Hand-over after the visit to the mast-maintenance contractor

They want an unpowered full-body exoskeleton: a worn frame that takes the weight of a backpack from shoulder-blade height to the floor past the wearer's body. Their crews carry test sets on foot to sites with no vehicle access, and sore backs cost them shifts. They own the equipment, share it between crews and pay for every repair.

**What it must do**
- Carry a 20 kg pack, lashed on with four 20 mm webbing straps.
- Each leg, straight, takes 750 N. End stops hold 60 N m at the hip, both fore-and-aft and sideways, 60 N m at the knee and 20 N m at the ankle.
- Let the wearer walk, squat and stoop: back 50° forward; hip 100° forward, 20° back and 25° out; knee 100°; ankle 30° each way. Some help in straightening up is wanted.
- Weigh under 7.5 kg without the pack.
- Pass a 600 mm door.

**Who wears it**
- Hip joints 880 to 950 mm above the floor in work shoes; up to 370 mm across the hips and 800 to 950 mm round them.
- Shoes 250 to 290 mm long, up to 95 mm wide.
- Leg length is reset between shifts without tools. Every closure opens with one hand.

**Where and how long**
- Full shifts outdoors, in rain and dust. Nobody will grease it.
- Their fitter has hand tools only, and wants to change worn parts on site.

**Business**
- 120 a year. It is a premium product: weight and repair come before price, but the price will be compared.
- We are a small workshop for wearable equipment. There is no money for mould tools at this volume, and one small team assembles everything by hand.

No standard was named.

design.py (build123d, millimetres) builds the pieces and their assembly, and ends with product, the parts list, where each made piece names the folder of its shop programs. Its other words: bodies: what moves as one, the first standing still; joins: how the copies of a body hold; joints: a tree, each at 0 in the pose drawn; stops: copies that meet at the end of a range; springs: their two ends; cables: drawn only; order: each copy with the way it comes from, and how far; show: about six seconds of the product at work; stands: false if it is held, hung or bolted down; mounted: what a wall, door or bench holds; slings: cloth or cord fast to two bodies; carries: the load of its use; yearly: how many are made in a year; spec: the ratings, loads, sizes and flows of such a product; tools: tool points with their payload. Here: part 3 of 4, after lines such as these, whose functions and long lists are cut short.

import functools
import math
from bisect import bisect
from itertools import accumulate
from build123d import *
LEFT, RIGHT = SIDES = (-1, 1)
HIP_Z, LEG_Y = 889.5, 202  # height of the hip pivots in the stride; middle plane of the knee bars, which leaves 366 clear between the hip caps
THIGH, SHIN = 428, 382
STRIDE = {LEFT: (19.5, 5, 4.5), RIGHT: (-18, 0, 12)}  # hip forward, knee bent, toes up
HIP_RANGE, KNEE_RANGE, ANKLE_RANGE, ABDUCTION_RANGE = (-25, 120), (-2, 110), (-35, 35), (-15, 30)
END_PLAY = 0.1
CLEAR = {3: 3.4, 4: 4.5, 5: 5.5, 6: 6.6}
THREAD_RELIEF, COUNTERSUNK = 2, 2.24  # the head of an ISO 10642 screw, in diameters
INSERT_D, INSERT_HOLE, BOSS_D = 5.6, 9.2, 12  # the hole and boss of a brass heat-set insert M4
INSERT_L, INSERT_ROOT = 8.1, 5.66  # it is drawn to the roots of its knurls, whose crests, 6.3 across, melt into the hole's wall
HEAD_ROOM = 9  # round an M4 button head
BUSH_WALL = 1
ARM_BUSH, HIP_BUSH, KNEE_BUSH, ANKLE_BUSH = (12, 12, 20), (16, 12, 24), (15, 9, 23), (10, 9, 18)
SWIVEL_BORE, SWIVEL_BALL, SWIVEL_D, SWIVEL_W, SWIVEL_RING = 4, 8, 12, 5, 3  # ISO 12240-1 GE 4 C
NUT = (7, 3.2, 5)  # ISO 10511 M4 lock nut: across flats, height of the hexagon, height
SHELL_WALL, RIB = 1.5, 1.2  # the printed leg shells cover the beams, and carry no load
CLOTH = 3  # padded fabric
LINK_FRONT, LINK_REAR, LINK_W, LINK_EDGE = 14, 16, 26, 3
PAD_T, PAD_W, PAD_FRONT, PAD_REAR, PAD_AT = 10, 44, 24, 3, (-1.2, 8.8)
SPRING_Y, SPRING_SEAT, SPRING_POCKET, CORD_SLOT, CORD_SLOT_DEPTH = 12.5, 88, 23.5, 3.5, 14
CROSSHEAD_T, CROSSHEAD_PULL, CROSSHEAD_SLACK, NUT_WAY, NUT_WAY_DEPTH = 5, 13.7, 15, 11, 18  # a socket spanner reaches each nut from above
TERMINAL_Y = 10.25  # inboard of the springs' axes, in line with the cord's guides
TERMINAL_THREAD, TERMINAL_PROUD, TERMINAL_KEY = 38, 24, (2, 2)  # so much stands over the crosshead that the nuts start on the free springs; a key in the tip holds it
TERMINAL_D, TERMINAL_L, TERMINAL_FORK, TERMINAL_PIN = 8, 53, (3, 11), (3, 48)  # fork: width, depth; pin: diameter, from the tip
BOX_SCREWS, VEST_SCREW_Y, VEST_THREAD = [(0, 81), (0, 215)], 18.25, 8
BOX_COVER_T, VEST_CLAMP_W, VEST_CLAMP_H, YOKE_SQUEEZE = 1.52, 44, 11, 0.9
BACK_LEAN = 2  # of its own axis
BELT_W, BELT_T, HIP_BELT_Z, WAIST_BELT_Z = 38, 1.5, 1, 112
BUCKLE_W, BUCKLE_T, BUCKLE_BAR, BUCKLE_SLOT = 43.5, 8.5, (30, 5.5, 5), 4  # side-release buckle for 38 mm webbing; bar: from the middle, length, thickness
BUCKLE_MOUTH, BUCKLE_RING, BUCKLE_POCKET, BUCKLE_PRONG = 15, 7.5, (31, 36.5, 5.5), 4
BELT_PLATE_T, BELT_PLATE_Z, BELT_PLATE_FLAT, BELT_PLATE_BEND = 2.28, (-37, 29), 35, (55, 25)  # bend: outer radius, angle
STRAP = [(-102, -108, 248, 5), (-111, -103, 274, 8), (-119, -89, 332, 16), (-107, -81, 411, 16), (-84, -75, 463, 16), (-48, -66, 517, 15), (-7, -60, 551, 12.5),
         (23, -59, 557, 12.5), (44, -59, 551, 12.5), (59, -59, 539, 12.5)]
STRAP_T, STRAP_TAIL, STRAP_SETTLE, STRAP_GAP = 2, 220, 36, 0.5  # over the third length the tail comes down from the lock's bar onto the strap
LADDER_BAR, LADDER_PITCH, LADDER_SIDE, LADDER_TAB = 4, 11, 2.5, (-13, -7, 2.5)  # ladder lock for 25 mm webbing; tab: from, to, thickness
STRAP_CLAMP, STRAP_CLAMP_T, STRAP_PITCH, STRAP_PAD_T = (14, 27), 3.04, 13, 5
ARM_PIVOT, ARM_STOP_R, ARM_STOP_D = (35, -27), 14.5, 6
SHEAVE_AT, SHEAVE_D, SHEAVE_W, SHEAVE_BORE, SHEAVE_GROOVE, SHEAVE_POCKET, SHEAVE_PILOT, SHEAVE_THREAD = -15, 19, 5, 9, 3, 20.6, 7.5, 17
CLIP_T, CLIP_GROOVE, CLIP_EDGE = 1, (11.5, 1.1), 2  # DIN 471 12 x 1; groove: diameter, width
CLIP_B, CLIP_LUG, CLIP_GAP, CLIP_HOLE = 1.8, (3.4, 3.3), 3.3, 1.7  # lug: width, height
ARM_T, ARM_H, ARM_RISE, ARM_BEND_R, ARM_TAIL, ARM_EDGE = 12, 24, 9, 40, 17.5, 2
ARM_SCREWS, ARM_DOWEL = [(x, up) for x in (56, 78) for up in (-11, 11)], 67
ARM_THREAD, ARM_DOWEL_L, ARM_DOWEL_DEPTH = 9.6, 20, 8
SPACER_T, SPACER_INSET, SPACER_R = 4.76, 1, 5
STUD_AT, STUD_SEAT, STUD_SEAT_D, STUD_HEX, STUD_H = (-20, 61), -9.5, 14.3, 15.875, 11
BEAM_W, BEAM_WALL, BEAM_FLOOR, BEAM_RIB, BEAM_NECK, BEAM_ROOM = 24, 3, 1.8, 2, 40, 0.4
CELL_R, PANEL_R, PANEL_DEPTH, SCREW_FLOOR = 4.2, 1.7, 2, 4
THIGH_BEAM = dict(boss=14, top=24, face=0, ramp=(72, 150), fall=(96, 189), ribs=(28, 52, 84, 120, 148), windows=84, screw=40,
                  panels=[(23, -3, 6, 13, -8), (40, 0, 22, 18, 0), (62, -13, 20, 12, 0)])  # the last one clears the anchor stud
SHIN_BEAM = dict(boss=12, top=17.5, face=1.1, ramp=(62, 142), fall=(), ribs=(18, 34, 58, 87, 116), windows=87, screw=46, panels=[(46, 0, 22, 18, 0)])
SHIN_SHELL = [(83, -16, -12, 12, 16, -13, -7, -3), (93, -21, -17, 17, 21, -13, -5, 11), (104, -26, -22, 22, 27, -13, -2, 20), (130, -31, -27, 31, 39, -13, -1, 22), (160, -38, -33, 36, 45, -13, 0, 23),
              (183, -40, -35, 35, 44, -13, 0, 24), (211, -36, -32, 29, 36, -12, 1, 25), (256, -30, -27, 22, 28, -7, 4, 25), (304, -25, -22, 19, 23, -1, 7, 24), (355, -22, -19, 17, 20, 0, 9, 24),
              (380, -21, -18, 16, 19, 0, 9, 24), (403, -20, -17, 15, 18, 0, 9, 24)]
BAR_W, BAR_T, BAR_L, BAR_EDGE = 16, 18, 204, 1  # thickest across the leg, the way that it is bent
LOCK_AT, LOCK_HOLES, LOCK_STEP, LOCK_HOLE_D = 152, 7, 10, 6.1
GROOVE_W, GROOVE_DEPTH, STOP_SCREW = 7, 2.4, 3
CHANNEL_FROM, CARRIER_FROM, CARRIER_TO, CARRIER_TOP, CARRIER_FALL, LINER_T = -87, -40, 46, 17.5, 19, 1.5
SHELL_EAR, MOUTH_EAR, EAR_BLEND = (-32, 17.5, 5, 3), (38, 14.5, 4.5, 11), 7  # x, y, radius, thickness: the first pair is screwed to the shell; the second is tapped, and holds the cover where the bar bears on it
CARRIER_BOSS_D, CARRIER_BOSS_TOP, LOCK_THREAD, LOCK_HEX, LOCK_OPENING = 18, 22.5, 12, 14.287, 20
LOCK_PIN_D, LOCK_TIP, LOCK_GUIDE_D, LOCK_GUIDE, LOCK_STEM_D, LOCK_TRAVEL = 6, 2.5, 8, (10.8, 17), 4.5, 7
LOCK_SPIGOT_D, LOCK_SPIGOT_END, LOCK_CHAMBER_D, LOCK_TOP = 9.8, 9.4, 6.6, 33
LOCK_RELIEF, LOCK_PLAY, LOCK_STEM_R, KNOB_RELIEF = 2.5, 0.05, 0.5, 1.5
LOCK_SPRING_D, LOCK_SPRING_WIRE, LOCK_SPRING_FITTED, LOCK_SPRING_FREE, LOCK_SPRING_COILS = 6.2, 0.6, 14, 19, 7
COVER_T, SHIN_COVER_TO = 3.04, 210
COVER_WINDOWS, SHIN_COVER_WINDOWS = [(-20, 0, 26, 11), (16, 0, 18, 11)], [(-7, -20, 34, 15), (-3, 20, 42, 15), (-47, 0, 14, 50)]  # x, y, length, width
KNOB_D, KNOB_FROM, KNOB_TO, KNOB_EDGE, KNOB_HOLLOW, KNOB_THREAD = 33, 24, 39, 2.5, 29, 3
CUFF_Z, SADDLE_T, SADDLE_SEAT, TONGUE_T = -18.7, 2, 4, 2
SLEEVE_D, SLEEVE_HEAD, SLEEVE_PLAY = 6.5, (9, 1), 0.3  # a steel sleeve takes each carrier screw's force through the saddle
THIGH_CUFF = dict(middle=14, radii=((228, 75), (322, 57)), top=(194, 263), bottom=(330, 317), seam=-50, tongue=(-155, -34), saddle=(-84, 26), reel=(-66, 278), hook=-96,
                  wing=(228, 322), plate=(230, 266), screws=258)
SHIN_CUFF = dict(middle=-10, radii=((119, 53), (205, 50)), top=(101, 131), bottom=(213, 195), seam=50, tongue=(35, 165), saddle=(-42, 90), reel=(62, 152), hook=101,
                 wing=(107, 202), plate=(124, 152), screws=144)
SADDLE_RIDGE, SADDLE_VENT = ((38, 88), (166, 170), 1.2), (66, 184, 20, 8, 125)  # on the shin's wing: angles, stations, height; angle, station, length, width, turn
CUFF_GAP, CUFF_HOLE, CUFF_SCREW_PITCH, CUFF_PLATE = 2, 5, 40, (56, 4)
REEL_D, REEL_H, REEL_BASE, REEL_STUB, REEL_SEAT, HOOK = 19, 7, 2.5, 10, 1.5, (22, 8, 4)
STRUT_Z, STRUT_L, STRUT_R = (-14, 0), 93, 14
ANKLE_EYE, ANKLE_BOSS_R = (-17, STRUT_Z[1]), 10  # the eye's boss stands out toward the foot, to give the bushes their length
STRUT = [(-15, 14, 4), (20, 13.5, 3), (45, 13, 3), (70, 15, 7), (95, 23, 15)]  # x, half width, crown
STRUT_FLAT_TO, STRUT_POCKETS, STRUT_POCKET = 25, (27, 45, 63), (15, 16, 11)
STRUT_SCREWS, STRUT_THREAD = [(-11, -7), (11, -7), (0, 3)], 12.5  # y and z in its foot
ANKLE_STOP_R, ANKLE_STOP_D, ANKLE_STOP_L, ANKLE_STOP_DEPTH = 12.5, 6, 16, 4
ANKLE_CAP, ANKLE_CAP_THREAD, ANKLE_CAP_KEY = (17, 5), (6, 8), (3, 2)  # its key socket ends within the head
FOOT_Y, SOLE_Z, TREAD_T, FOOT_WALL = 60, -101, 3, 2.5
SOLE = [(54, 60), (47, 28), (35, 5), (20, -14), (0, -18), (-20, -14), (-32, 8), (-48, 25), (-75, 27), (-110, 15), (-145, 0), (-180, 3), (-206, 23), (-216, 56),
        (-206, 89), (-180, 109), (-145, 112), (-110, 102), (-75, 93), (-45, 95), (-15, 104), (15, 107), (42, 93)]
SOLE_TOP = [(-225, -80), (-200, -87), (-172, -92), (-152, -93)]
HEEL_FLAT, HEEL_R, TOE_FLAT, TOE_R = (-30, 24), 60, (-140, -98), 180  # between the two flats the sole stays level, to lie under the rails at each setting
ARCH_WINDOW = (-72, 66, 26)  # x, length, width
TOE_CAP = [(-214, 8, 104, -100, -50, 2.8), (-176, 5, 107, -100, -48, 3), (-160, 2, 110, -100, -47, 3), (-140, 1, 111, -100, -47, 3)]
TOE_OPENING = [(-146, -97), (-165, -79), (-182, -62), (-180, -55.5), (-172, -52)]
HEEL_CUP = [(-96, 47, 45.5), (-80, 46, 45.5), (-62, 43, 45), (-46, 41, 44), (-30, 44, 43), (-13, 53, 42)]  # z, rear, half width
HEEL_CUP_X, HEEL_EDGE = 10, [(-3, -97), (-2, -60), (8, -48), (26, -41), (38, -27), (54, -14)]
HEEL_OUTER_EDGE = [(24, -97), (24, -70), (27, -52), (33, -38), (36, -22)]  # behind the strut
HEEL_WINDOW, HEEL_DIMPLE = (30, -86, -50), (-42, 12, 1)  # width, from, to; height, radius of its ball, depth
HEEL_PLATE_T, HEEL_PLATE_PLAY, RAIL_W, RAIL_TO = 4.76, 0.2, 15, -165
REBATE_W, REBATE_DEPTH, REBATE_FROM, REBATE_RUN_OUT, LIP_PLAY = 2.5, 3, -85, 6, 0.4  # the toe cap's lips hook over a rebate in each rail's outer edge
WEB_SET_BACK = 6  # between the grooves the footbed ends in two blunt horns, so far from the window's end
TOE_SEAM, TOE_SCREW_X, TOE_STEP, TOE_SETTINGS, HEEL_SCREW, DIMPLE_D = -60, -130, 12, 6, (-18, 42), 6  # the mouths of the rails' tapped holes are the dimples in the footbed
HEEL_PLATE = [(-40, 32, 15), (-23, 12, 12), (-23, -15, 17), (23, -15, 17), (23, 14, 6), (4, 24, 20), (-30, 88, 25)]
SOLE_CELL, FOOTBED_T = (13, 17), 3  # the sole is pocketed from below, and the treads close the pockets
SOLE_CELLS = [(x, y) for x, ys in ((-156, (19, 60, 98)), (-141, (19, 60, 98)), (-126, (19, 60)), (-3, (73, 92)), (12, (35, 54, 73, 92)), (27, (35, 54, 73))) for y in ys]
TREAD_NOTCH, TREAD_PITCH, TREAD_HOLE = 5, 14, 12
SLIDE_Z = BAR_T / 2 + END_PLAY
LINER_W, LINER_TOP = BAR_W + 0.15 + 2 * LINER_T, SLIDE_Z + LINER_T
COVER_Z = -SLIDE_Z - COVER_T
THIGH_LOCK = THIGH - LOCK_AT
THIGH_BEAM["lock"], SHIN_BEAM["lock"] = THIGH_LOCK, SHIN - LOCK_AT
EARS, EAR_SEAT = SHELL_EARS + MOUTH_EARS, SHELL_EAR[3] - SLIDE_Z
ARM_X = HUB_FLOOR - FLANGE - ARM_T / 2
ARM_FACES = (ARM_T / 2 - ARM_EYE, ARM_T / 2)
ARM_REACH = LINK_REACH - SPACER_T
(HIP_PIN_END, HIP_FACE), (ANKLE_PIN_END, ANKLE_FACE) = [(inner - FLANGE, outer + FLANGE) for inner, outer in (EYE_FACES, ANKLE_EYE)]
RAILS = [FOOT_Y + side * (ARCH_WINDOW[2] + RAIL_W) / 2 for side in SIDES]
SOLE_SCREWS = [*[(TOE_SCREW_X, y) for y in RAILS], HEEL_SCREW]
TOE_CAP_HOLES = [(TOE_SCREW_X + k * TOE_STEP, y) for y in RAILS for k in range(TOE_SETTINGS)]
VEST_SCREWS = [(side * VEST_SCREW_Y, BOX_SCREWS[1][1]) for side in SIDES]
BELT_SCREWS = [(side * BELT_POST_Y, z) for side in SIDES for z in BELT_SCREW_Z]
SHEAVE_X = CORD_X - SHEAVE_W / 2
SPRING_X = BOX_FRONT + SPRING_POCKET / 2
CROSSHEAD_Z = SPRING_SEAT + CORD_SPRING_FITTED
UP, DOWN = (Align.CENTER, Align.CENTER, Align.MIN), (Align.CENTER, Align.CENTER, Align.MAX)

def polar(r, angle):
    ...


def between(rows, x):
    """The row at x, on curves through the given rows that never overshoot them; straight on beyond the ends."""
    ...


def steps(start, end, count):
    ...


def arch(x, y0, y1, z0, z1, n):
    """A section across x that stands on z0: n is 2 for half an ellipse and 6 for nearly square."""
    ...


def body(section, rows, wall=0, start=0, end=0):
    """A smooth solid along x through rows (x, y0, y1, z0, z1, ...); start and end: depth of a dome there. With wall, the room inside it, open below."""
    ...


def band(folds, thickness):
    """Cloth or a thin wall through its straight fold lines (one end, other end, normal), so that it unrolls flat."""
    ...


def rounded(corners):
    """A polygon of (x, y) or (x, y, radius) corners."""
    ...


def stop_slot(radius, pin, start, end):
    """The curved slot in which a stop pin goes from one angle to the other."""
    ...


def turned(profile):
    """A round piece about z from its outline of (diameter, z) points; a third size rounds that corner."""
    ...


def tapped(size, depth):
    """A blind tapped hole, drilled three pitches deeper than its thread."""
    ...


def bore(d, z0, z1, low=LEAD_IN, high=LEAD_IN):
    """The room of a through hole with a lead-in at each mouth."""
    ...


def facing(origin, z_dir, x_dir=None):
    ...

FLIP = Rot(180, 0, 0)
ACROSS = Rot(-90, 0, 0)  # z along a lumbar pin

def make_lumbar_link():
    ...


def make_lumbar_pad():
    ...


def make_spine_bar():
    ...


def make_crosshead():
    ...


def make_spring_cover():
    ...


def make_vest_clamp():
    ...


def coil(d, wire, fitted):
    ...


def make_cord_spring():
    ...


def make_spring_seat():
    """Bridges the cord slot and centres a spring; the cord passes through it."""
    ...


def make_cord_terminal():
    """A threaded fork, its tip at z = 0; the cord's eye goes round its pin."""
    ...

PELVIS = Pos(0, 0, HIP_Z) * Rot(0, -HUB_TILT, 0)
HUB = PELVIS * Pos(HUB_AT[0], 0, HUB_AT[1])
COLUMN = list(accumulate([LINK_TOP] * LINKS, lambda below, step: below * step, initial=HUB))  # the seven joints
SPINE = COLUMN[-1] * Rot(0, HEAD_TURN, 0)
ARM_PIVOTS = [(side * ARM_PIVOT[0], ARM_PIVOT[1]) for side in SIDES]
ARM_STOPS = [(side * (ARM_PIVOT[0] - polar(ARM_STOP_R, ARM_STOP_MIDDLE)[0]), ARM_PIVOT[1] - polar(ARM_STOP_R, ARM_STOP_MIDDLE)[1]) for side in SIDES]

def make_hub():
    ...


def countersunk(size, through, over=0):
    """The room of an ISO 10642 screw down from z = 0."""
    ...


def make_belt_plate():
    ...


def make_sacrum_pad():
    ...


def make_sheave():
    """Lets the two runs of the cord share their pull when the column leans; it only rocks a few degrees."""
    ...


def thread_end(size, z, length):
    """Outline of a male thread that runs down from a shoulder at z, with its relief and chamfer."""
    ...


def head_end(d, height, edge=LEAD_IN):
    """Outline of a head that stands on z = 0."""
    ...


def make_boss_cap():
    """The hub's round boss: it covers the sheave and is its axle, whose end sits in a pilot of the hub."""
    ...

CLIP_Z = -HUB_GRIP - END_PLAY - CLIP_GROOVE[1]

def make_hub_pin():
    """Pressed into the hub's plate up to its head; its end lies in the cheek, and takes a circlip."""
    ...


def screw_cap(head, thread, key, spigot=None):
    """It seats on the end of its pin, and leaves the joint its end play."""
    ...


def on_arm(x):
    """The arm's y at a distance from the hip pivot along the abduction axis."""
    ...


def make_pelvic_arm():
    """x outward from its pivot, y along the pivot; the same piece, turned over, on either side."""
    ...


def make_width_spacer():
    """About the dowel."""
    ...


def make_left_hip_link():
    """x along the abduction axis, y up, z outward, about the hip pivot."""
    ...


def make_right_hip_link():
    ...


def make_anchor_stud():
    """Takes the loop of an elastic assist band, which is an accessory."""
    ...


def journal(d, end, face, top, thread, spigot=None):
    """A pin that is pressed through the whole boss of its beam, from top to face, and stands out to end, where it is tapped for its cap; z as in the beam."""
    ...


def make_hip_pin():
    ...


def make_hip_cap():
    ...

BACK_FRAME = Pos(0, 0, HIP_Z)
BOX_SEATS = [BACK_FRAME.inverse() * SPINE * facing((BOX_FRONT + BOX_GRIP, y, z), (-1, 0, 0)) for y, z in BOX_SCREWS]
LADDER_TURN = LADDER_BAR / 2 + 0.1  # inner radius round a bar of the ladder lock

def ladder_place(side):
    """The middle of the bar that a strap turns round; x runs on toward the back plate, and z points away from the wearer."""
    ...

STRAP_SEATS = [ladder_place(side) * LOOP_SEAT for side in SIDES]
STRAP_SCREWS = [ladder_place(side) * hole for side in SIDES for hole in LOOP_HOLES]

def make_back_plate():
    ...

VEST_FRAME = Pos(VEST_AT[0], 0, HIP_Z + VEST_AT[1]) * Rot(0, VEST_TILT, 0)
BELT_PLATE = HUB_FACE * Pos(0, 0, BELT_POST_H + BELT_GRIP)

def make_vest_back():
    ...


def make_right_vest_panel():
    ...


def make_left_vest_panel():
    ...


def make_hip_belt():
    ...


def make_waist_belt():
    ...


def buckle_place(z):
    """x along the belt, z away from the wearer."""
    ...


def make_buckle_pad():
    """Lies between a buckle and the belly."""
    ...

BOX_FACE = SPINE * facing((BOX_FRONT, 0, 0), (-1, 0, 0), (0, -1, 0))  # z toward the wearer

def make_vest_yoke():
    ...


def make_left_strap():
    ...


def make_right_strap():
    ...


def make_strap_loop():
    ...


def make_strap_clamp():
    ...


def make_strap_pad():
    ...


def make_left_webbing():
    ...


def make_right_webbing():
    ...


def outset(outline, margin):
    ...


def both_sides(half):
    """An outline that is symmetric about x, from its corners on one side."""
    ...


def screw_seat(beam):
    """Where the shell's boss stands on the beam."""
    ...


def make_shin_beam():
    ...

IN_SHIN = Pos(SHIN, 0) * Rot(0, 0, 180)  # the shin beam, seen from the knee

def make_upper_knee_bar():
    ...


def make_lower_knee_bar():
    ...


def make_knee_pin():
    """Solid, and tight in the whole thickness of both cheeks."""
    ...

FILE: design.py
def make_slide_liner():
    with BuildPart() as liner:
        with Locations(((CARRIER_FROM + CARRIER_TO) / 2, 0, -SLIDE_Z)):
            Box(CARRIER_TO - CARRIER_FROM, LINER_W, LINER_TOP + SLIDE_Z, align=UP)
            Box(3 * CARRIER_TO, LINER_W - 2 * LINER_T, 2 * SLIDE_Z, align=UP, mode=Mode.SUBTRACT)
        Hole(LOCK_SPIGOT_D / 2 + 0.1, BAR_T)
    return liner.part


def carrier_cover(outline, windows):
    with BuildPart() as cover:
        with BuildSketch():
            add(outline)
            with Locations(*EARS):
                Circle(CLEAR[4] / 2, mode=Mode.SUBTRACT)
            Circle(STOP_SCREW / 2, mode=Mode.SUBTRACT)  # tapped
            for x, y, length, width in windows:
                with Locations((x, y)):
                    RectangleRounded(length, width, CELL_R, mode=Mode.SUBTRACT)
        extrude(amount=COVER_T / 2, both=True)
    return cover.part


def make_thigh_cover():
    (x0, y0, r0, _), (x1, y1, r1, _) = SHELL_EAR, MOUTH_EAR
    waist = BEAM_W / 2
    return carrier_cover(both_sides([(CARRIER_FROM, y0 + r0, r0), (x0 + 2 * r0, y0 + r0, r0), (x0 + 4 * r0, waist, EAR_BLEND), (x1 - 4 * r1, waist, EAR_BLEND), (x1 - 2 * r1, y1 + r1, r1), (CARRIER_TO, y1 + r1, r1)]), COVER_WINDOWS)


def make_shin_cover():
    """It fills the top of the shell; x toward the knee, y backward."""
    stations = steps(LOCK_AT - CARRIER_TO, SHIN_COVER_TO, 5)
    edge = lambda k, way: [(LOCK_AT - x, between(SHIN_SHELL, x)[k] + way * (SHELL_WALL + 3), 3 if x in (stations[0], stations[-1]) else 40) for x in stations]
    return carrier_cover(rounded(edge(1, 1) + edge(4, -1)[::-1]), COVER_WINDOWS + SHIN_COVER_WINDOWS)


def make_lock_bush():
    """z as in the carrier. With the knob pulled, a spanner reaches its hexagon."""
    root, stop, seat = LOCK_SPIGOT_D, LOCK_GUIDE[1] + LOCK_TRAVEL, LOCK_GUIDE[1] + LOCK_SPRING_FITTED
    outside = [(LOCK_HEX - 1, LOCK_TOP), (LOCK_HEX + 3, LOCK_TOP - 2), (LOCK_HEX + 3, CARRIER_BOSS_TOP), (root, CARRIER_BOSS_TOP), (root, CARRIER_BOSS_TOP - LOCK_RELIEF), (LOCK_THREAD, CARRIER_BOSS_TOP - LOCK_RELIEF),
               (LOCK_THREAD, LINER_TOP + 1.5), (root, LINER_TOP + 0.4), (root, LOCK_SPIGOT_END)]
    inside = [(LOCK_GUIDE_D, LOCK_SPIGOT_END), (LOCK_GUIDE_D, stop), (LOCK_CHAMBER_D, stop), (LOCK_CHAMBER_D, seat), (LOCK_STEM_D + 0.2, seat), (LOCK_STEM_D + 0.2, LOCK_TOP)]
    with BuildPart() as bush:
        with BuildSketch():
            RegularPolygon(LOCK_HEX / 2, 6, major_radius=False)
        extrude(amount=LOCK_TOP)
        add(turned(outside + inside), mode=Mode.INTERSECT)
    return bush.part


def make_lock_pin():
    tip, guide = LOCK_PIN_D, LOCK_GUIDE_D - LOCK_PLAY
    thread = [(d, LOCK_TOP - z) for d, z in thread_end(KNOB_THREAD, 0, KNOB_TO - LOCK_TOP)]
    return turned([(0, LOCK_TIP), (tip - 1.6, LOCK_TIP), (tip, LOCK_TIP + 0.8), (tip, LOCK_GUIDE[0]), (guide, LOCK_GUIDE[0]), (guide, LOCK_GUIDE[1]), (LOCK_STEM_D, LOCK_GUIDE[1], LOCK_STEM_R),
                   (LOCK_STEM_D, LOCK_TOP), *thread])


def make_lock_spring():
    return coil(LOCK_SPRING_D, LOCK_SPRING_WIRE, LOCK_SPRING_FITTED)


def make_knob():
    return turned([(KNOB_HOLLOW, KNOB_FROM), (KNOB_D - 2, KNOB_FROM), (KNOB_D, KNOB_FROM + 1), (KNOB_D, KNOB_TO - KNOB_EDGE), (KNOB_D - 2 * KNOB_EDGE, KNOB_TO),
                   (KNOB_THREAD, KNOB_TO), (KNOB_THREAD, LOCK_TOP), (KNOB_HOLLOW, LOCK_TOP)])


# ---------------------------------------------------------------- cuffs

def on_cuff(cuff, angle, x, over=0):
    """A point of the left cuff's outside, or so much over it, and the normal there. The cone's outer line runs along the shell."""
    (x0, r0), (x1, r1) = cuff["radii"]
    taper = (r1 - r0) / (x1 - x0)
    radius, (out, back) = r0 + taper * (x - x0), polar(1, angle)
    normal = Vector(taper * (out - 1), back, out).normalized()
    return Vector(x, cuff["middle"] + radius * back, CUFF_Z + radius * (out - 1)) + normal * over, normal


def cuff_place(cuff, angle, x, over=0, side=LEFT):
    """z points away from the leg, and x down it."""
    (point, normal), (lower, _) = on_cuff(cuff, angle, x, over), on_cuff(cuff, angle, x + 1, over)
    hand = lambda v: (v.X, -side * v.Y, v.Z)
    return facing(hand(point), hand(normal), hand(lower - point))


def cuff_edge(cuff, edge, angle):
    outer, inner = cuff[edge]
    return inner + (outer - inner) * (1 + polar(1, angle)[0]) / 2


def cuff_band(cuff, angles, span, over):
    return [(on_cuff(cuff, a, span(a)[0], over)[0], *on_cuff(cuff, a, span(a)[1], over)) for a in angles]


def cuff_folds(cuff, count=72):
    return cuff_band(cuff, steps(cuff["seam"] + CUFF_GAP, cuff["seam"] + 360 - CUFF_GAP, count), lambda a: (cuff_edge(cuff, "top", a), cuff_edge(cuff, "bottom", a)), -CLOTH)


def tongue_folds(cuff, count=24):
    """The tongue is sewn inside the cuff's fixed end, and lies under the laces when the other end is let out."""
    return cuff_band(cuff, steps(*cuff["tongue"], count), lambda a: (cuff_edge(cuff, "top", a) + CLOTH, cuff_edge(cuff, "bottom", a) - CLOTH), -CLOTH - TONGUE_T)


def cuff_tongue(cuff):
    with BuildPart() as tongue:
        add(band(tongue_folds(cuff), TONGUE_T))
    return tongue.part


def cuff_angle(cuff, length):
    """Half the angle of a length round the cuff at its clamp plate."""
    return math.degrees(length / 2 / between(cuff["radii"], cuff["screws"])[1])


def cuff_screws(cuff, over=0, side=LEFT):
    return [cuff_place(cuff, way * cuff_angle(cuff, CUFF_SCREW_PITCH), cuff["screws"], over, side) for way in SIDES]


def leg_cuff(cuff):
    with BuildPart() as piece:
        add(band(cuff_folds(cuff), CLOTH))
        with Locations(*cuff_screws(cuff)):
            Cylinder(CUFF_HOLE / 2, 4 * CLOTH, mode=Mode.SUBTRACT)
    return piece.part


def cuff_saddle(cuff, lock, way):
    """A frame with posts on the carrier's cover, and a wing round the cuff that carries the closure's reel."""
    first, last = cuff["saddle"]
    span = lambda a: (max(cuff["wing"][0], cuff_edge(cuff, "top", a) + 7), min(cuff["wing"][1], cuff_edge(cuff, "bottom", a) - 1))
    ends = [[between([(a, span(a)[k]) for a in steps(first, last, 4)], angle)[1] for k in (0, 1)] for angle in steps(first, last, 16)]
    folds = [(on_cuff(cuff, a, top)[0], *on_cuff(cuff, a, bottom)) for a, (top, bottom) in zip(steps(first, last, 16), ends)]
    ears, inserts = [(lock + way * x, y) for x, y in EARS], [tuple(place.position)[:2] for place in cuff_screws(cuff, INSERT_L / 2)]
    xs = [x for x, y in ears]
    with BuildPart() as pad:
        with BuildSketch(Plane.XY.offset(COVER_Z)):
            with Locations(((min(xs) + max(xs)) / 2, 0)):
                Rectangle(max(xs) - min(xs), 2 * MOUTH_EAR[1] + SADDLE_T)
                Rectangle(max(xs) - min(xs) - 2 * SADDLE_T, 2 * MOUTH_EAR[1] - SADDLE_T, mode=Mode.SUBTRACT)
            with Locations(*ears):
                Circle(BOSS_D / 2 + 0.5)
            with Locations(*inserts):
                Circle(BOSS_D / 2 + 1)
        extrude(amount=-25)
        add(Solid.make_loft([Wire.make_circle(r + 1, Plane((x, cuff["middle"], CUFF_Z - r), (0, 0, -1), (1, 0, 0))) for x, r in (between(cuff["radii"], x) for x in (min(xs) - 20, max(xs) + 20))], ruled=True), mode=Mode.SUBTRACT)
    with BuildPart() as saddle:
        add(band(folds, SADDLE_T))
        add(pad.part)
        with Locations(cuff_place(cuff, *cuff["reel"], SADDLE_T + REEL_SEAT)):
            Cylinder(REEL_D / 2, SADDLE_T + REEL_SEAT - 0.5, align=DOWN)
            Cylinder(REEL_STUB / 2, 10, mode=Mode.SUBTRACT)
        with Locations(*[(x, y, COVER_Z - SADDLE_SEAT + SLEEVE_HEAD[1]) for x, y in ears]):
            Cylinder(SLEEVE_HEAD[0] / 2 + SLEEVE_PLAY, 20, align=DOWN, mode=Mode.SUBTRACT)
            Cylinder((SLEEVE_D + SLEEVE_PLAY) / 2, 20, mode=Mode.SUBTRACT)
        with Locations((lock, 0, COVER_Z)):
            Cylinder(HEAD_ROOM / 2, 30, mode=Mode.SUBTRACT)  # over the stop screw
        with Locations(*cuff_screws(cuff, -1)):
            Cylinder(INSERT_D / 2, 2 * INSERT_HOLE, align=UP, mode=Mode.SUBTRACT)
    return saddle.part


def cuff_plate(cuff):
    """Clamps the cuff to its saddle; about the cuff's middle, so that it fits either leg."""
    length, thickness = CUFF_PLATE
    half, centred = cuff_angle(cuff, length), {**cuff, "middle": 0}
    with BuildPart() as plate:
        add(band(cuff_band(centred, steps(-half, half, 11), lambda a: cuff["plate"], -CLOTH - thickness), thickness))
        with Locations(*[place * FLIP for place in cuff_screws(centred, -CLOTH - thickness)]):
            add(countersunk(4, 2 * thickness, 2), mode=Mode.SUBTRACT)
    return plate.part


@functools.cache
def make_left_thigh_cuff():
    return leg_cuff(THIGH_CUFF)


def make_right_thigh_cuff():
    return mirror(make_left_thigh_cuff(), about=Plane.XZ)


@functools.cache
def make_left_shin_cuff():
    return leg_cuff(SHIN_CUFF)


def make_right_shin_cuff():
    return mirror(make_left_shin_cuff(), about=Plane.XZ)


def make_left_thigh_tongue():
    return cuff_tongue(THIGH_CUFF)


def make_right_thigh_tongue():
    return mirror(make_left_thigh_tongue(), about=Plane.XZ)


def make_left_shin_tongue():
    return cuff_tongue(SHIN_CUFF)


def make_right_shin_tongue():
    return mirror(make_left_shin_tongue(), about=Plane.XZ)


@functools.cache
def make_left_thigh_saddle():
    return cuff_saddle(THIGH_CUFF, THIGH_LOCK, 1)


def make_right_thigh_saddle():
    return mirror(make_left_thigh_saddle(), about=Plane.XZ)


@functools.cache
def make_left_shin_saddle():
    (angles, stations, high), (angle, x, length, width, turn) = SADDLE_RIDGE, SADDLE_VENT
    with BuildPart() as saddle:
        add(cuff_saddle(SHIN_CUFF, LOCK_AT, -1))
        add(band(cuff_band(SHIN_CUFF, steps(*angles, 8), lambda a: stations, SADDLE_T - high), 2 * high))
        with BuildSketch(cuff_place(SHIN_CUFF, angle, x)):
            SlotOverall(length, width, rotation=turn)
        extrude(amount=2 * SADDLE_T, both=True, mode=Mode.SUBTRACT)
    return saddle.part


def make_right_shin_saddle():
    return mirror(make_left_shin_saddle(), about=Plane.XZ)


def make_thigh_cuff_plate():
    return cuff_plate(THIGH_CUFF)


def make_shin_cuff_plate():
    return cuff_plate(SHIN_CUFF)


# ---------------------------------------------------------------- ankle and foot

def strut_outline():
    with BuildSketch() as flat:
        with BuildLine():
            RadiusArc((0, STRUT_R), (0, -STRUT_R), -STRUT_R)
            for side in SIDES:
                flank = Line((0, side * STRUT_R), (STRUT[2][0], side * STRUT[2][1]))
                TangentArc(flank @ 1, (STRUT_L, side * between(STRUT, STRUT_L)[1]), tangent=flank % 1)
            Line(*[(STRUT_L, side * between(STRUT, STRUT_L)[1]) for side in SIDES])
        make_face()
    return flat.sketch if flat.face().normal_at().Z > 0 else Sketch([-flat.face()])


def strut_pockets():
    with BuildSketch() as pockets:
        with Locations(*[(x, 0) for x in STRUT_POCKETS]):
            RectangleRounded(*STRUT_POCKET[:2], 3.5)
    return pockets.sketch


def ankle_notch():
    return stop_slot(ANKLE_STOP_R, ANKLE_STOP_D, 180 + ANKLE_RANGE[0], 180 + ANKLE_RANGE[1])


@functools.cache
def strut_form():
    inside, outside = STRUT_Z
    wide = lambda x, half: half + (4.5 if x < STRUT_FLAT_TO else 2.5)
    rows = [(x, -wide(x, half), wide(x, half), inside - 2, crown, 2) for x, half, crown in STRUT]
    with BuildPart() as strut:
        extrude(Plane.XY.offset(inside) * strut_outline(), 40)
        add(body(arch, rows), mode=Mode.INTERSECT)
        extrude(Plane.XZ * rounded([(-20, outside), (STRUT_FLAT_TO, outside, 12), (STRUT_FLAT_TO + 40, outside + 20), (-20, outside + 20)]), 30, both=True, mode=Mode.SUBTRACT)
    return strut.part


def make_ankle_strut():
    with BuildPart() as strut:
        add(strut_form())
        with Locations((0, 0, ANKLE_EYE[0])):
            Cylinder(ANKLE_BOSS_R, sum(STRUT_Z) / 2 - ANKLE_EYE[0], align=UP)
        add(bore(ANKLE_BUSH[0] + 2 * BUSH_WALL, *ANKLE_EYE), mode=Mode.SUBTRACT)
        extrude(Plane.XY.offset(STRUT_Z[1]) * ankle_notch(), -ANKLE_STOP_DEPTH, mode=Mode.SUBTRACT)
        extrude(Plane.XY.offset(STRUT_Z[0]) * strut_pockets(), STRUT_POCKET[2], mode=Mode.SUBTRACT)
        with Locations(*[facing((STRUT_L, *at), (1, 0, 0)) for at in STRUT_SCREWS]):
            add(tapped(5, STRUT_THREAD), mode=Mode.SUBTRACT)
    return strut.part


def make_ankle_pin():
    return journal(ANKLE_BUSH[0], ANKLE_PIN_END, ANKLE_FACE, SHIN_BEAM["top"], ANKLE_CAP_THREAD)


def make_ankle_cap():
    return screw_cap(ANKLE_CAP, ANKLE_CAP_THREAD, ANKLE_CAP_KEY)


def sole_outline():
    with BuildSketch() as flat:
        with BuildLine():
            Spline(*SOLE, periodic=True)
        make_face()
    return flat.sketch if flat.face().normal_at().Z > 0 else Sketch([-flat.face()])


def rocker(flat, radius, way, reach, down=0):
    """From the end of a flat of the sole, the arc on which it rises; down: so far under it."""
    rise = math.asin(reach / radius)
    return [(flat + way * (radius + down) * math.sin(a), SOLE_Z + radius - (radius + down) * math.cos(a)) for a in (0, rise / 2, rise)]


def heel_plate_outline():
    """Under the strut, and on beside the arch window in two rails."""
    x, length, width = ARCH_WINDOW
    with BuildSketch() as flat:
        add(rounded([*HEEL_PLATE, (RAIL_TO, RAILS[1] + RAIL_W / 2), (RAIL_TO, RAILS[0] - RAIL_W / 2)]))
        with Locations((RAIL_TO, FOOT_Y)):
            SlotOverall(2 * (x + length / 2 - RAIL_TO), width, mode=Mode.SUBTRACT)
        fillet(flat.vertices().group_by(Axis.X)[0], RAIL_W / 3)
    return flat.sketch


def rail_rebates():
    """Along the outer edge of each rail: open at its tip, and run out in an arc toward the heel."""
    with BuildSketch() as flat:
        with Locations(*[(RAIL_TO, y + side * (RAIL_W / 2 - REBATE_W + REBATE_RUN_OUT)) for side, y in zip(SIDES, RAILS)]):
            SlotCenterToCenter(2 * (REBATE_FROM - RAIL_TO), 2 * REBATE_RUN_OUT)
    return flat.sketch


FOOT_SCREWS = [(y, -z) for y, z in STRUT_SCREWS]
HEEL_PLATE_Z = -STRUT_L - HEEL_PLATE_T

def heel_cup(inset):
    """A half oval at each height, run on straight toward the toes."""
    wires = []
    for z in steps(HEEL_CUP[0][0] - inset, HEEL_CUP[-1][0] + inset, 16):
        _, rear, half = between(HEEL_CUP, z)
        rear, half, front = rear - inset * math.hypot(1, between(HEEL_CUP, z + 1)[1] - rear), half - inset, HEEL_EDGE[0][0] - 10 - inset
        oval = [Vector(HEEL_CUP_X + (rear - HEEL_CUP_X) * c, FOOT_Y + half * s, z) for c, s in (polar(1, a) for a in steps(-90, 90, 8))]
        past = [oval[-1], Vector(front, FOOT_Y + half, z), Vector(front, FOOT_Y - half, z), oval[0]]
        wires.append(Wire([Edge.make_spline(oval, [(1, 0, 0), (-1, 0, 0)], parameters=steps(0, 100, 8)), *(Edge.make_line(a, b) for a, b in zip(past, past[1:]))]))
    return Solid.make_loft(wires)


def side_cut(edge, corners):
    """All that lies beyond a curved edge, seen from the side."""
    with BuildPart() as beyond:
        with BuildSketch(Plane.XZ):
            with BuildLine():
                Spline(*edge)
                Polyline(edge[-1], *corners, edge[0])
            make_face()
        extrude(amount=120, both=True)
    return beyond.part


@functools.cache
def sole():
    """Of foot plate and toe cap together, with the heel plate's bed."""
    top, (x, length, width) = -STRUT_L, ARCH_WINDOW
    with BuildPart() as bed:
        extrude(Plane.XY.offset(HEEL_PLATE_Z) * outset(heel_plate_outline(), HEEL_PLATE_PLAY), 2 * HEEL_PLATE_T)
        extrude(Plane.XY.offset(top - REBATE_DEPTH + LIP_PLAY) * outset(rail_rebates(), -HEEL_PLATE_PLAY), 2 * HEEL_PLATE_T, mode=Mode.SUBTRACT)  # leaves the lips
        with BuildSketch(Plane.XY.offset(HEEL_PLATE_Z)):
            with Locations((x, FOOT_Y)):
                Rectangle(length - 2 * WEB_SET_BACK, width)
        extrude(amount=2 * HEEL_PLATE_T)
    with BuildPart() as whole:
        with BuildSketch(Plane.XZ):
            with BuildLine():
                toe = ThreePointArc(*rocker(TOE_FLAT[0], TOE_R, -1, 85))
                heel = ThreePointArc(*rocker(HEEL_FLAT[1], HEEL_R, 1, 34))
                Line(toe @ 0, heel @ 0)
                rim = TangentArc((HEEL_FLAT[1] + 2, top), ((heel @ 1).X, top + 9), tangent=(1, 0))
                Line(heel @ 1, rim @ 1)
                Line(rim @ 0, SOLE_TOP[-1])
                Spline(*SOLE_TOP[1:], tangents=[(1, -0.3), (1, 0)])
                Polyline(SOLE_TOP[1], (SOLE_TOP[0][0], (toe @ 1).Y + 5), toe @ 1)
            make_face()
        extrude(amount=120, both=True)
        extrude(Plane.XY.offset(SOLE_Z - 5) * sole_outline(), 60, mode=Mode.INTERSECT)
        add(bed.part, mode=Mode.SUBTRACT)
        with BuildSketch(Plane.XY.offset(SOLE_Z - 5)):
            with Locations((x, FOOT_Y)):
                SlotOverall(length, width)
            with Locations(HEEL_SCREW, *TOE_CAP_HOLES):
                Circle(CLEAR[4] / 2)
            with Locations(*FOOT_SCREWS):
                Circle(TREAD_HOLE / 2)
        extrude(amount=20, mode=Mode.SUBTRACT)
        with BuildSketch(Plane.XY.offset(top - FOOTBED_T)):
            with Locations(*SOLE_CELLS):
                RectangleRounded(*SOLE_CELL, 2)
        extrude(amount=-20, mode=Mode.SUBTRACT)
    return whole.part


@functools.cache
def make_left_foot_plate():
    """The heel's half of the sole, with the heel cup."""
    with BuildPart() as cup:
        add(heel_cup(0))
        add(heel_cup(FOOT_WALL), mode=Mode.SUBTRACT)
        add(side_cut(HEEL_EDGE, [(70, -5), (-30, -5), (-30, -97)]), mode=Mode.SUBTRACT)
        add(Pos(0, FOOT_Y - 120) * side_cut(HEEL_OUTER_EDGE, [(-30, -5), (-30, -97)]), mode=Mode.SUBTRACT)
        add(side_cut([(x, z + 2) for x, z in rocker(HEEL_FLAT[1], HEEL_R, 1, 34)], [(58, -120), (HEEL_FLAT[1], -120)]), mode=Mode.SUBTRACT)
        width, low, high = HEEL_WINDOW
        extrude(Plane.YZ.offset(HEEL_CUP_X) * rounded([(FOOT_Y - width / 2, low), (FOOT_Y + width / 2, low), (FOOT_Y + width / 2, high, 6), (FOOT_Y - width / 2, high, 6)]), 60, mode=Mode.SUBTRACT)
        z, radius, depth = HEEL_DIMPLE
        with Locations((between(HEEL_CUP, z)[1] + radius - depth, FOOT_Y, z)):
            Sphere(radius, mode=Mode.SUBTRACT)
    with BuildPart() as foot:
        add(sole())
        split(bisect_by=Plane.YZ.offset(TOE_SEAM + HEEL_PLATE_PLAY), keep=Keep.TOP)
        add(cup.part)
    return foot.part


def make_right_foot_plate():
    return mirror(make_left_foot_plate(), about=Plane.XZ)


@functools.cache
def make_left_toe_cap():
    """The front half of the sole, with lipped grooves for the heel plate's rails."""
    with BuildPart() as hood:
        add(body(arch, TOE_CAP, 0, 32))
        add(body(arch, TOE_CAP, FOOT_WALL, 32), mode=Mode.SUBTRACT)
        add(side_cut(TOE_OPENING, [(TOE_OPENING[-1][0], -30), (-120, -30), (-120, -97)]), mode=Mode.SUBTRACT)
        add(side_cut([(x, z + 2) for x, z in rocker(TOE_FLAT[0] + 5, TOE_R, -1, 90)], [(-225, -120), (-135, -120)]), mode=Mode.SUBTRACT)
    with BuildPart() as cap:
        add(sole())
        split(bisect_by=Plane.YZ.offset(TOE_SEAM), keep=Keep.BOTTOM)
        add(hood.part)
    return cap.part


def make_right_toe_cap():
    return mirror(make_left_toe_cap(), about=Plane.XZ)


def make_left_heel_plate():
    """Let into the footbed; the strut stands on it, and it carries the strut's load across the arch."""
    with BuildPart() as plate:
        extrude(Plane.XY.offset(HEEL_PLATE_Z) * heel_plate_outline(), HEEL_PLATE_T)
        extrude(Plane.XY.offset(-STRUT_L) * rail_rebates(), -REBATE_DEPTH, mode=Mode.SUBTRACT)
        with Locations(*SOLE_SCREWS):
            add(bore(4, HEEL_PLATE_Z, -STRUT_L, 0, (DIMPLE_D - 4) / 2), mode=Mode.SUBTRACT)  # tapped
        with Locations(*[Pos(*at, HEEL_PLATE_Z) * FLIP for at in FOOT_SCREWS]):
            add(countersunk(5, HEEL_PLATE_T), mode=Mode.SUBTRACT)
    return plate.part


def make_right_heel_plate():
    return mirror(make_left_heel_plate(), about=Plane.XZ)


def tread_rows(flat, radius, way, reach):
    """A tread in the flat, as rows of (x, y, y): the sole's outline, a little smaller, with a notch at every pitch."""
    sole, (start, bend) = sole_outline().face(), flat[::way]
    count = round(abs(bend + way * reach - start) / TREAD_PITCH)
    marks = steps(start, bend + way * reach, count)
    stations = [(marks[0], 1), *[(x + way * k * TREAD_NOTCH / 2, 1 + TREAD_NOTCH * (abs(k) < 1)) for x in marks[1:-1] for k in (-1, -0.3, 0.3, 1)], (marks[-1], 1)]
    rows = []
    for x, inset in stations:
        low, high = sorted(v.Y for v in sole.intersect(Edge.make_line((x, -50, 0), (x, 150, 0))).vertices())
        rows.append((x, low + inset, high - inset))
    return rows


def tread(flat, radius, way, reach):
    """A rubber tread under a flat of the sole and its rocker, its edges notched into lugs."""
    start, bend = flat[::way]
    middle, sections = radius + TREAD_T / 2, []
    for x, low, high in tread_rows(flat, radius, way, reach):
        rolled = max(way * (x - bend), 0)
        across = Pos(x - way * rolled, 0, SOLE_Z + radius) * Rot(0, -way * math.degrees(rolled / middle), 0)
        sections.append(across * Wire.make_polygon([(0, y, -middle + z) for y, z in ((low, -TREAD_T), (high, -TREAD_T), (high, TREAD_T), (low, TREAD_T))]))
    with BuildPart() as piece:
        with BuildSketch(Plane.XZ):
            with BuildLine():
                upper, lower = [ThreePointArc(*rocker(bend, radius, way, reach + 2, down)) for down in (0, TREAD_T)]
                Line(upper @ 1, lower @ 1)
                Polyline(upper @ 0, (start - way, SOLE_Z), (start - way, SOLE_Z - TREAD_T), lower @ 0)
            make_face()
        extrude(amount=120, both=True)
        add(Solid.make_loft(sections, ruled=True), mode=Mode.INTERSECT)
    return piece.part


HEEL_TREAD, TOE_TREAD = (HEEL_FLAT, HEEL_R, 1, 24), (TOE_FLAT, TOE_R, -1, 68)
HEEL_HOLES = [*[(at, TREAD_HOLE) for at in FOOT_SCREWS], (HEEL_SCREW, HEAD_ROOM)]
TOE_HOLES = [(at, HEAD_ROOM) for at in TOE_CAP_HOLES if at[0] < TOE_FLAT[1]]


def holed_tread(sizes, screws):
    with BuildPart() as piece:
        add(tread(*sizes))
        for at, d in screws:
            with Locations((*at, SOLE_Z)):
                Hole(d / 2, 2 * TREAD_T)  # the screws come out through it
    return piece.part


@functools.cache
def make_left_heel_tread():
    return holed_tread(HEEL_TREAD, HEEL_HOLES)


def make_right_heel_tread():
    return mirror(make_left_heel_tread(), about=Plane.XZ)


@functools.cache
def make_left_toe_tread():
    return holed_tread(TOE_TREAD, TOE_HOLES)


def make_right_toe_tread():
    return mirror(make_left_toe_tread(), about=Plane.XZ)


# ---------------------------------------------------------------- bought parts

def with_socket(blank, top, flats, depth):
    with BuildPart() as screw:
        add(blank)
        with BuildSketch(Plane.XY.offset(top)):
            RegularPolygon(flats / 2, 6, major_radius=False)
        extrude(amount=-depth, mode=Mode.SUBTRACT)
    return screw.part


def shank(size, length):
    return [(size, 0.4 - length), (size - 0.8, -length), (0, -length)]


def make_button_screw(size, length):
    head = [(d * size, z * size) for d, z in ((0, 0.55), (0.78, 0.55), (1.4, 0.38), (1.9, 0.09), (1.9, 0), (1, 0))]
    return with_socket(turned(head + shank(size, length)), head[0][1], size / 2 + 0.5, size / 3)


def make_countersunk_screw(size, length):
    return with_socket(turned([(0, 0), (COUNTERSUNK * size, 0), (size, -0.62 * size), *shank(size, length)]), 0, size / 2 + 0.5, size / 2)


def make_dowel(d, length):
    return turned([(0, 0), (d - 0.8, 0), (d, 0.4), (d, length - 0.4), (d - 0.8, length), (0, length)])


def ring(inside, outside, z0, z1):
    return turned([(inside, z0), (outside, z0), (outside, z1), (inside, z1)])


def make_insert():
    return ring(4, INSERT_ROOT, -INSERT_L, 0)


def make_sleeve():
    head, high = SLEEVE_HEAD
    return turned([(CLEAR[4], 0), (head, 0), (head, -high), (SLEEVE_D, -high), (SLEEVE_D, -SADDLE_SEAT), (CLEAR[4], -SADDLE_SEAT)])


def make_nut():
    flats, hexagon, high = NUT
    with BuildPart() as nut:
        with BuildSketch():
            RegularPolygon(flats / 2, 6, major_radius=False)
        extrude(amount=hexagon)
        Cylinder(flats / 2 - 0.2, high, align=UP)
        Hole(4 / 2, high)
    return nut.part


def make_bush(inside, length, flange):
    outside = inside + 2 * BUSH_WALL
    return turned([(inside, BUSH_WALL - length), (outside - 0.4, BUSH_WALL - length), (outside, BUSH_WALL + 0.6 - length), (outside, 0), (flange, 0), (flange, BUSH_WALL), (inside + 1, BUSH_WALL), (inside, BUSH_WALL / 2)])


def make_circlip():
    inner, (wide, high) = CLIP_GROOVE[0] / 2, CLIP_LUG
    across = (CLIP_GAP + wide) / 2
    with BuildPart() as clip:
        with BuildSketch():
            with Locations((0, 0.2 * CLIP_B)):
                Circle(inner + 0.8 * CLIP_B)  # it thins toward its lugs
            with Locations(*[(side * across, -0.6 * inner) for side in SIDES]):
                Rectangle(wide, inner + high, align=(Align.CENTER, Align.MAX))
            Circle(inner + high, mode=Mode.INTERSECT)
            Circle(inner, mode=Mode.SUBTRACT)
            Rectangle(CLIP_GAP, inner + 2 * high, align=(Align.CENTER, Align.MAX), mode=Mode.SUBTRACT)
            with Locations(*[(side * across, -math.sqrt((inner + high - CLIP_HOLE) ** 2 - across ** 2)) for side in SIDES]):
                Circle(CLIP_HOLE / 2, mode=Mode.SUBTRACT)
        extrude(amount=CLIP_T)
    return clip.part


def make_swivel_ball():
    with BuildPart() as ball:
        Sphere(SWIVEL_BALL / 2)
        add(ring(SWIVEL_BORE, SWIVEL_D, -SWIVEL_W / 2, SWIVEL_W / 2), mode=Mode.INTERSECT)
    return ball.part


def make_swivel_ring():
    with BuildPart() as outer:
        Cylinder(SWIVEL_D / 2, SWIVEL_RING)
        Sphere(SWIVEL_BALL / 2 + 0.02, mode=Mode.SUBTRACT)
    return outer.part


def make_reel():
    stub = REEL_STUB - 0.1
    return turned([(0, 2 * REEL_BASE), (stub, 2 * REEL_BASE), (stub, REEL_BASE), (REEL_D, REEL_BASE), (REEL_D, 0), (stub, 0), (stub, -3), (0, -3)])


def make_reel_dial():
    with BuildPart() as dial:
        add(Pos(0, 0, REEL_BASE) * turned([*head_end(REEL_D, REEL_H - REEL_BASE, 1.5), (REEL_STUB, 0), (REEL_STUB, REEL_BASE + END_PLAY), (0, REEL_BASE + END_PLAY)]))
        with PolarLocations(REEL_D / 2 + 0.8, 12):
            Cylinder(1.5, REEL_H, align=UP, mode=Mode.SUBTRACT)
    return dial.part


def make_lace_hook():
    with BuildPart() as hook:
        with BuildSketch():
            SlotOverall(*HOOK[:2])
        extrude(amount=HOOK[2])
        chamfer(hook.edges().group_by(Axis.Z)[-1], 1)
    return hook.part


def make_ladder_lock():
    """About the bar that the strap turns round; the tail is pinched under the tab, which the thumb lifts to slacken it."""
    (start, end, thick), half, over = LADDER_TAB, STRAP[-1][3] + 0.5, LADDER_TURN + STRAP_T + 0.1
    side = [(LADDER_PITCH + LADDER_BAR, -LADDER_BAR + 1, 2), (-LADDER_BAR, -LADDER_BAR + 1, 2), (start, over), (start, over + thick, 1), (end, over + thick, 4), (LADDER_PITCH + LADDER_BAR, LADDER_BAR - 1, 2)]
    with BuildPart() as lock:
        extrude(Plane.XZ * rounded(side), half + LADDER_SIDE, both=True)
        with BuildSketch(Plane.XZ):
            add(rounded([(2 * start, -2 * LADDER_BAR), (2 * start, over), (end, over), (end, 2 * over + thick), (2 * LADDER_PITCH, 2 * over + thick), (2 * LADDER_PITCH, -2 * LADDER_BAR)]))
            with Locations((0, 0), (LADDER_PITCH, 0)):
                Circle(LADDER_BAR / 2, mode=Mode.SUBTRACT)
        extrude(amount=half, both=True, mode=Mode.SUBTRACT)
    return lock.part


def buckle_half(start, way):
    """From start to one end of the buckle; of its ladder lock, only the bar that the belt turns round."""
    bar, length, thick = BUCKLE_BAR
    end, slot = bar - thick / 2 + length, bar - thick / 2 - BUCKLE_SLOT
    upper = [(start, BUCKLE_T / 2), (way * (slot - BUCKLE_SLOT), BUCKLE_T / 2), (way * (end + 1), thick / 2 + 0.5, 1)]
    with BuildPart() as half:
        extrude(Plane.XZ * rounded(upper + [(x, -z, *radius) for x, z, *radius in upper[::-1]]), BUCKLE_W / 2, both=True)
        with Locations((way * end, 0)):
            Box(2 * (end - slot), BELT_W + 1.5, BUCKLE_T, mode=Mode.SUBTRACT)
        with BuildSketch(Plane.XZ):
            with Locations((way * (end - length / 2), 0)):
                SlotOverall(length, thick)
        extrude(amount=BUCKLE_W / 2, both=True)
    return half.part


def make_buckle_socket():
    deep, wide, high = BUCKLE_POCKET
    back = (Align.MAX, Align.CENTER, Align.CENTER)
    with BuildPart() as socket:
        add(buckle_half(BUCKLE_MOUTH, -1))
        with Locations((BUCKLE_MOUTH, 0)):
            Box(deep, wide, high, align=back, mode=Mode.SUBTRACT)
        with Locations((BUCKLE_MOUTH - BUCKLE_RING, 0)):
            Box(deep - BUCKLE_RING - BUCKLE_PRONG, BUCKLE_W, high, align=back, mode=Mode.SUBTRACT)  # the fingers reach the prongs here
    return socket.part


def make_buckle_plug():
    deep, wide, high = BUCKLE_POCKET
    root, barb, tip, arm = BUCKLE_MOUTH + 1, BUCKLE_MOUTH - BUCKLE_RING - END_PLAY, BUCKLE_MOUTH - deep + 1, wide / 2 - 0.2
    with BuildPart() as plug:
        add(buckle_half(BUCKLE_MOUTH + END_PLAY, 1))
        with BuildSketch():
            add(rounded([(root, arm - BUCKLE_PRONG), (root, arm), (barb, arm), (barb, BUCKLE_W / 2), (barb - 2 * BUCKLE_PRONG, BUCKLE_W / 2, 20), (tip, arm - BUCKLE_PRONG + 1), (tip, arm - BUCKLE_PRONG)]))
            mirror(about=Plane.XZ)
        extrude(amount=high / 2 - 0.2, both=True)
    return plug.part


# ---------------------------------------------------------------- where the pieces lie

def spot(frame, x=0, y=0, z=0):
    return list((frame * Pos(x, y, z)).position)


def way(frame, x=0, y=0, z=1):
    return list((frame * Pos(x, y, z)).position - frame.position)


def per_side(place):
    return {side: place(side) for side in SIDES}


OUTWARD = per_side(lambda s: facing((0, 0, 0), (0, s, 0), (0, 0, -1)))
HIP = per_side(lambda s: Pos(0, s * LEG_Y, HIP_Z) * Rot(0, STRIDE[s][0], 0))
KNEE = per_side(lambda s: HIP[s] * Pos(0, 0, -THIGH) * Rot(0, -STRIDE[s][1], 0))
FOOT = per_side(lambda s: KNEE[s] * Pos(0, 0, -SHIN) * Rot(0, STRIDE[s][2], 0))
AT_THIGH, AT_SHIN, AT_STRUT = [per_side(lambda s: frame[s] * OUTWARD[s]) for frame in (HIP, KNEE, FOOT)]
AT_LINK = per_side(lambda s: PELVIS * facing((0, s * LEG_Y, 0), (0, s, 0), (-s, 0, 0)))
AT_ARM = per_side(lambda s: HUB * Pos(ARM_X, s * ARM_PIVOT[0], ARM_PIVOT[1]) * Rot(s * ARM_RISE, 0, 0) * facing((0, 0, 0), (0, 0, -s), (0, s, 0)))
HUB_REAR = HUB * Plane.YZ.offset(LINK_REAR).location
CROSSHEAD = SPINE * Pos(SPRING_X, 0, CROSSHEAD_Z)
TERMINALS = [CROSSHEAD * Pos(0, s * TERMINAL_Y, CROSSHEAD_T + TERMINAL_PROUD) for s in SIDES]
BACK_INSERTS = [BACK_FRAME * seat for seat in (*BOX_SEATS, *STRAP_SCREWS)]
BUCKLES = [buckle_place(z) for z in (HIP_BELT_Z, WAIST_BELT_Z)]
LADDERS, STRAP_CLAMPS = [BACK_FRAME * ladder_place(s) for s in SIDES], [BACK_FRAME * seat * Pos(0, 0, BELT_T) for seat in STRAP_SEATS]
AT_PAD = per_side(lambda s: AT_ARM[s] * facing((ARM_REACH, on_arm(ARM_DOWEL), 0), (1, 0, 0), (0, 1, 0)))
AT_FORK = per_side(lambda s: KNEE[s] * OUTWARD[LEFT])
# The four telescopes: left thigh, right thigh, left shin, right shin
SEGMENTS = [(AT_THIGH[s], s, THIGH_CUFF) for s in SIDES] + [(AT_SHIN[s], s, SHIN_CUFF) for s in SIDES]
BEAMS = [(AT_THIGH[s], THIGH_BEAM) for s in SIDES] + [(AT_SHIN[s] * IN_SHIN, SHIN_BEAM) for s in SIDES]
CARRIERS = [frame * Pos(beam["lock"], 0) for frame, beam in BEAMS]
SHELL_SEATS = [frame * Pos(*screw_seat(beam)) * FLIP for frame, beam in BEAMS]
CUFF_SCREWS = [frame * place * FLIP for frame, s, cuff in SEGMENTS for place in cuff_screws(cuff, 0, s)]
REELS = [frame * cuff_place(cuff, *cuff["reel"], SADDLE_T + REEL_SEAT, s) for frame, s, cuff in SEGMENTS]

if __name__ == "__main__":
    insert, sleeve, circlip = make_insert(), make_sleeve(), make_circlip()
    arm_bush, hip_bush, knee_bush, ankle_bush = make_bush(*ARM_BUSH), make_bush(*HIP_BUSH), make_bush(*KNEE_BUSH), make_bush(*ANKLE_BUSH)
    link, pad, swivel_ring, swivel_ball = make_lumbar_link(), make_lumbar_pad(), make_swivel_ring(), make_swivel_ball()
    cord_spring, spring_seat, terminal, nut = make_cord_spring(), make_spring_seat(), make_cord_terminal(), make_nut()
    buckle_socket, buckle_plug, buckle_pad = make_buckle_socket(), make_buckle_plug(), make_buckle_pad()
    ladder_lock, strap_loop, strap_clamp, strap_pad = make_ladder_lock(), make_strap_loop(), make_strap_clamp(), make_strap_pad()
    arm, spacer, hub_pin, stud, hip_pin, hip_cap = make_pelvic_arm(), make_width_spacer(), make_hub_pin(), make_anchor_stud(), make_hip_pin(), make_hip_cap()
    liner, thigh_cover, shin_cover = make_slide_liner(), make_thigh_cover(), make_shin_cover()
    lock_bush, lock_pin, lock_spring, knob = make_lock_bush(), make_lock_pin(), make_lock_spring(), make_knob()
    upper_bar, lower_bar, knee_pin = make_upper_knee_bar(), make_lower_knee_bar(), make_knee_pin()
    thigh_plate, shin_plate, reel, dial, hook = make_thigh_cuff_plate(), make_shin_cuff_plate(), make_reel(), make_reel_dial(), make_lace_hook()
    shin_beam, ankle_pin, ankle_cap, strut = make_shin_beam(), make_ankle_pin(), make_ankle_cap(), make_ankle_strut()
    button = {size: make_button_screw(*size) for size in ((3, 5), (3, 12), (4, 8), (4, 16), (4, 30))}
    flush = {size: make_countersunk_screw(*size) for size in ((4, 12), (5, 16), (5, 25))}
    dowel = {size: make_dowel(*size) for size in ((3, 8), (4, 26), (5, 20), (6, 16), (6, 20), (6, 30), (6, 40))}
    assembly = Compound(children=[
        HUB * make_hub(),  # Hub-1
        BELT_PLATE * make_belt_plate(),  # Belt plate-1
        *[BELT_PLATE * Pos(*at, BELT_PLATE_T) * button[4, 16] for at in BELT_SCREWS],  # Belt screw
        BELT_PLATE * make_sacrum_pad(),  # Sacrum pad-1
        HUB_REAR * Pos(0, SHEAVE_AT, SHEAVE_X - LINK_REAR) * make_sheave(),  # Sheave-1
        HUB_REAR * Pos(0, SHEAVE_AT) * make_boss_cap(),  # Boss cap-1
        *[HUB_REAR * Pos(*at) * hub_pin for at in ARM_PIVOTS],  # Hub pin
        *[HUB_REAR * Pos(*at) * FLIP * dowel[ARM_STOP_D, 40] for at in ARM_STOPS],  # Arm stop pin
        *[HUB_REAR * Pos(*at, CLIP_Z) * circlip for at in ARM_PIVOTS],  # Hub pin circlip
        *[joint * link for joint in COLUMN[:-1]],  # Lumbar link
        *[joint * Pos(0, 0, z) * pad for joint in COLUMN for z in PAD_AT],  # Lumbar pad
        *[joint * ACROSS * Pos(0, 0, -LINK_W / 2) * dowel[4, 26] for joint in COLUMN],  # Lumbar pin
        *[joint * ACROSS * swivel_ring for joint in COLUMN],  # Swivel ring
        *[joint * ACROSS * swivel_ball for joint in COLUMN],  # Swivel ball
        SPINE * make_spine_bar(),  # Spine bar-1
        CROSSHEAD * make_crosshead(),  # Crosshead-1
        *[SPINE * Pos(SPRING_X, s * SPRING_Y, SPRING_SEAT) * cord_spring for s in SIDES],  # Cord spring
        *[SPINE * Pos(SPRING_X, s * SPRING_Y, SPRING_SEAT) * spring_seat for s in SIDES],  # Spring seat
        *[place * terminal for place in TERMINALS],  # Cord terminal
        *[place * Pos(0, -TERMINAL_D / 2, -TERMINAL_PIN[1]) * ACROSS * dowel[3, 8] for place in TERMINALS],  # Terminal pin
        *[place * Pos(0, 0, -TERMINAL_PROUD) * nut for place in TERMINALS],  # Cord nut
        BOX_FACE * make_spring_cover(),  # Spring cover-1
        *[BOX_FACE * Pos(*at, BOX_COVER_T) * button[4, 30] for at in BOX_SCREWS],  # Spine screw
        BACK_FRAME * Rot(0, BACK_LEAN, 0) * make_back_plate(),  # Back plate-1
        *[seat * insert for seat in BACK_INSERTS],  # Back insert

        VEST_FRAME * make_vest_back(),  # Vest back-1
        VEST_FRAME * make_left_vest_panel(),  # Left vest panel-1
        VEST_FRAME * make_right_vest_panel(),  # Right vest panel-1
        VEST_FRAME * make_vest_yoke(),  # Vest yoke-1
        VEST_FRAME * make_hip_belt(),  # Hip belt-1
        VEST_FRAME * make_waist_belt(),  # Waist belt-1
        *[place * buckle_socket for place in BUCKLES],  # Buckle socket
        *[place * buckle_plug for place in BUCKLES],  # Buckle plug
        *[place * buckle_pad for place in BUCKLES],  # Buckle pad
        BOX_FACE * Pos(0, VEST_SCREWS[0][1], BOX_COVER_T + CLOTH) * make_vest_clamp(),  # Vest clamp-1
        *[BOX_FACE * Pos(*at, 2 * BOX_COVER_T + CLOTH) * button[3, 12] for at in VEST_SCREWS],  # Vest screw
        BACK_FRAME * make_left_strap(),  # Left strap-1
        BACK_FRAME * make_right_strap(),  # Right strap-1
        BACK_FRAME * make_left_webbing(),  # Left webbing-1
        BACK_FRAME * make_right_webbing(),  # Right webbing-1
        *[place * ladder_lock for place in LADDERS],  # Ladder lock
        *[place * strap_loop for place in LADDERS],  # Strap loop
        *[place * strap_clamp for place in STRAP_CLAMPS],  # Strap clamp
        *[seat * Pos(0, 0, BELT_T + STRAP_CLAMP_T) * flush[4, 12] for seat in BACK_INSERTS[2:]],  # Strap screw
        *[place * Pos(0, 0, STRAP_CLAMP_T) * strap_pad for place in STRAP_CLAMPS],  # Strap pad
        *[AT_ARM[s] * arm for s in SIDES],  # Pelvic arm
        *[AT_ARM[s] * facing((0, y, 0), (0, face, 0)) * arm_bush for s in SIDES for y, face in zip(ARM_FACES, SIDES)],  # Arm bush
        *[AT_PAD[s] * spacer for s in SIDES],  # Width spacer
        *[AT_PAD[s] * Pos(x - ARM_DOWEL, up, -ARM_T) * FLIP * flush[5, 25] for s in SIDES for x, up in ARM_SCREWS],  # Arm screw
        *[AT_PAD[s] * Pos(0, 0, (SPACER_T - ARM_DOWEL_L) / 2) * dowel[5, ARM_DOWEL_L] for s in SIDES],  # Arm dowel
        AT_LINK[LEFT] * make_left_hip_link(),  # Left hip link-1
        AT_LINK[RIGHT] * make_right_hip_link(),  # Right hip link-1
        *[AT_LINK[s] * Pos(-s * STUD_AT[0], STUD_AT[1], STUD_SEAT) * stud for s in SIDES],  # Anchor stud
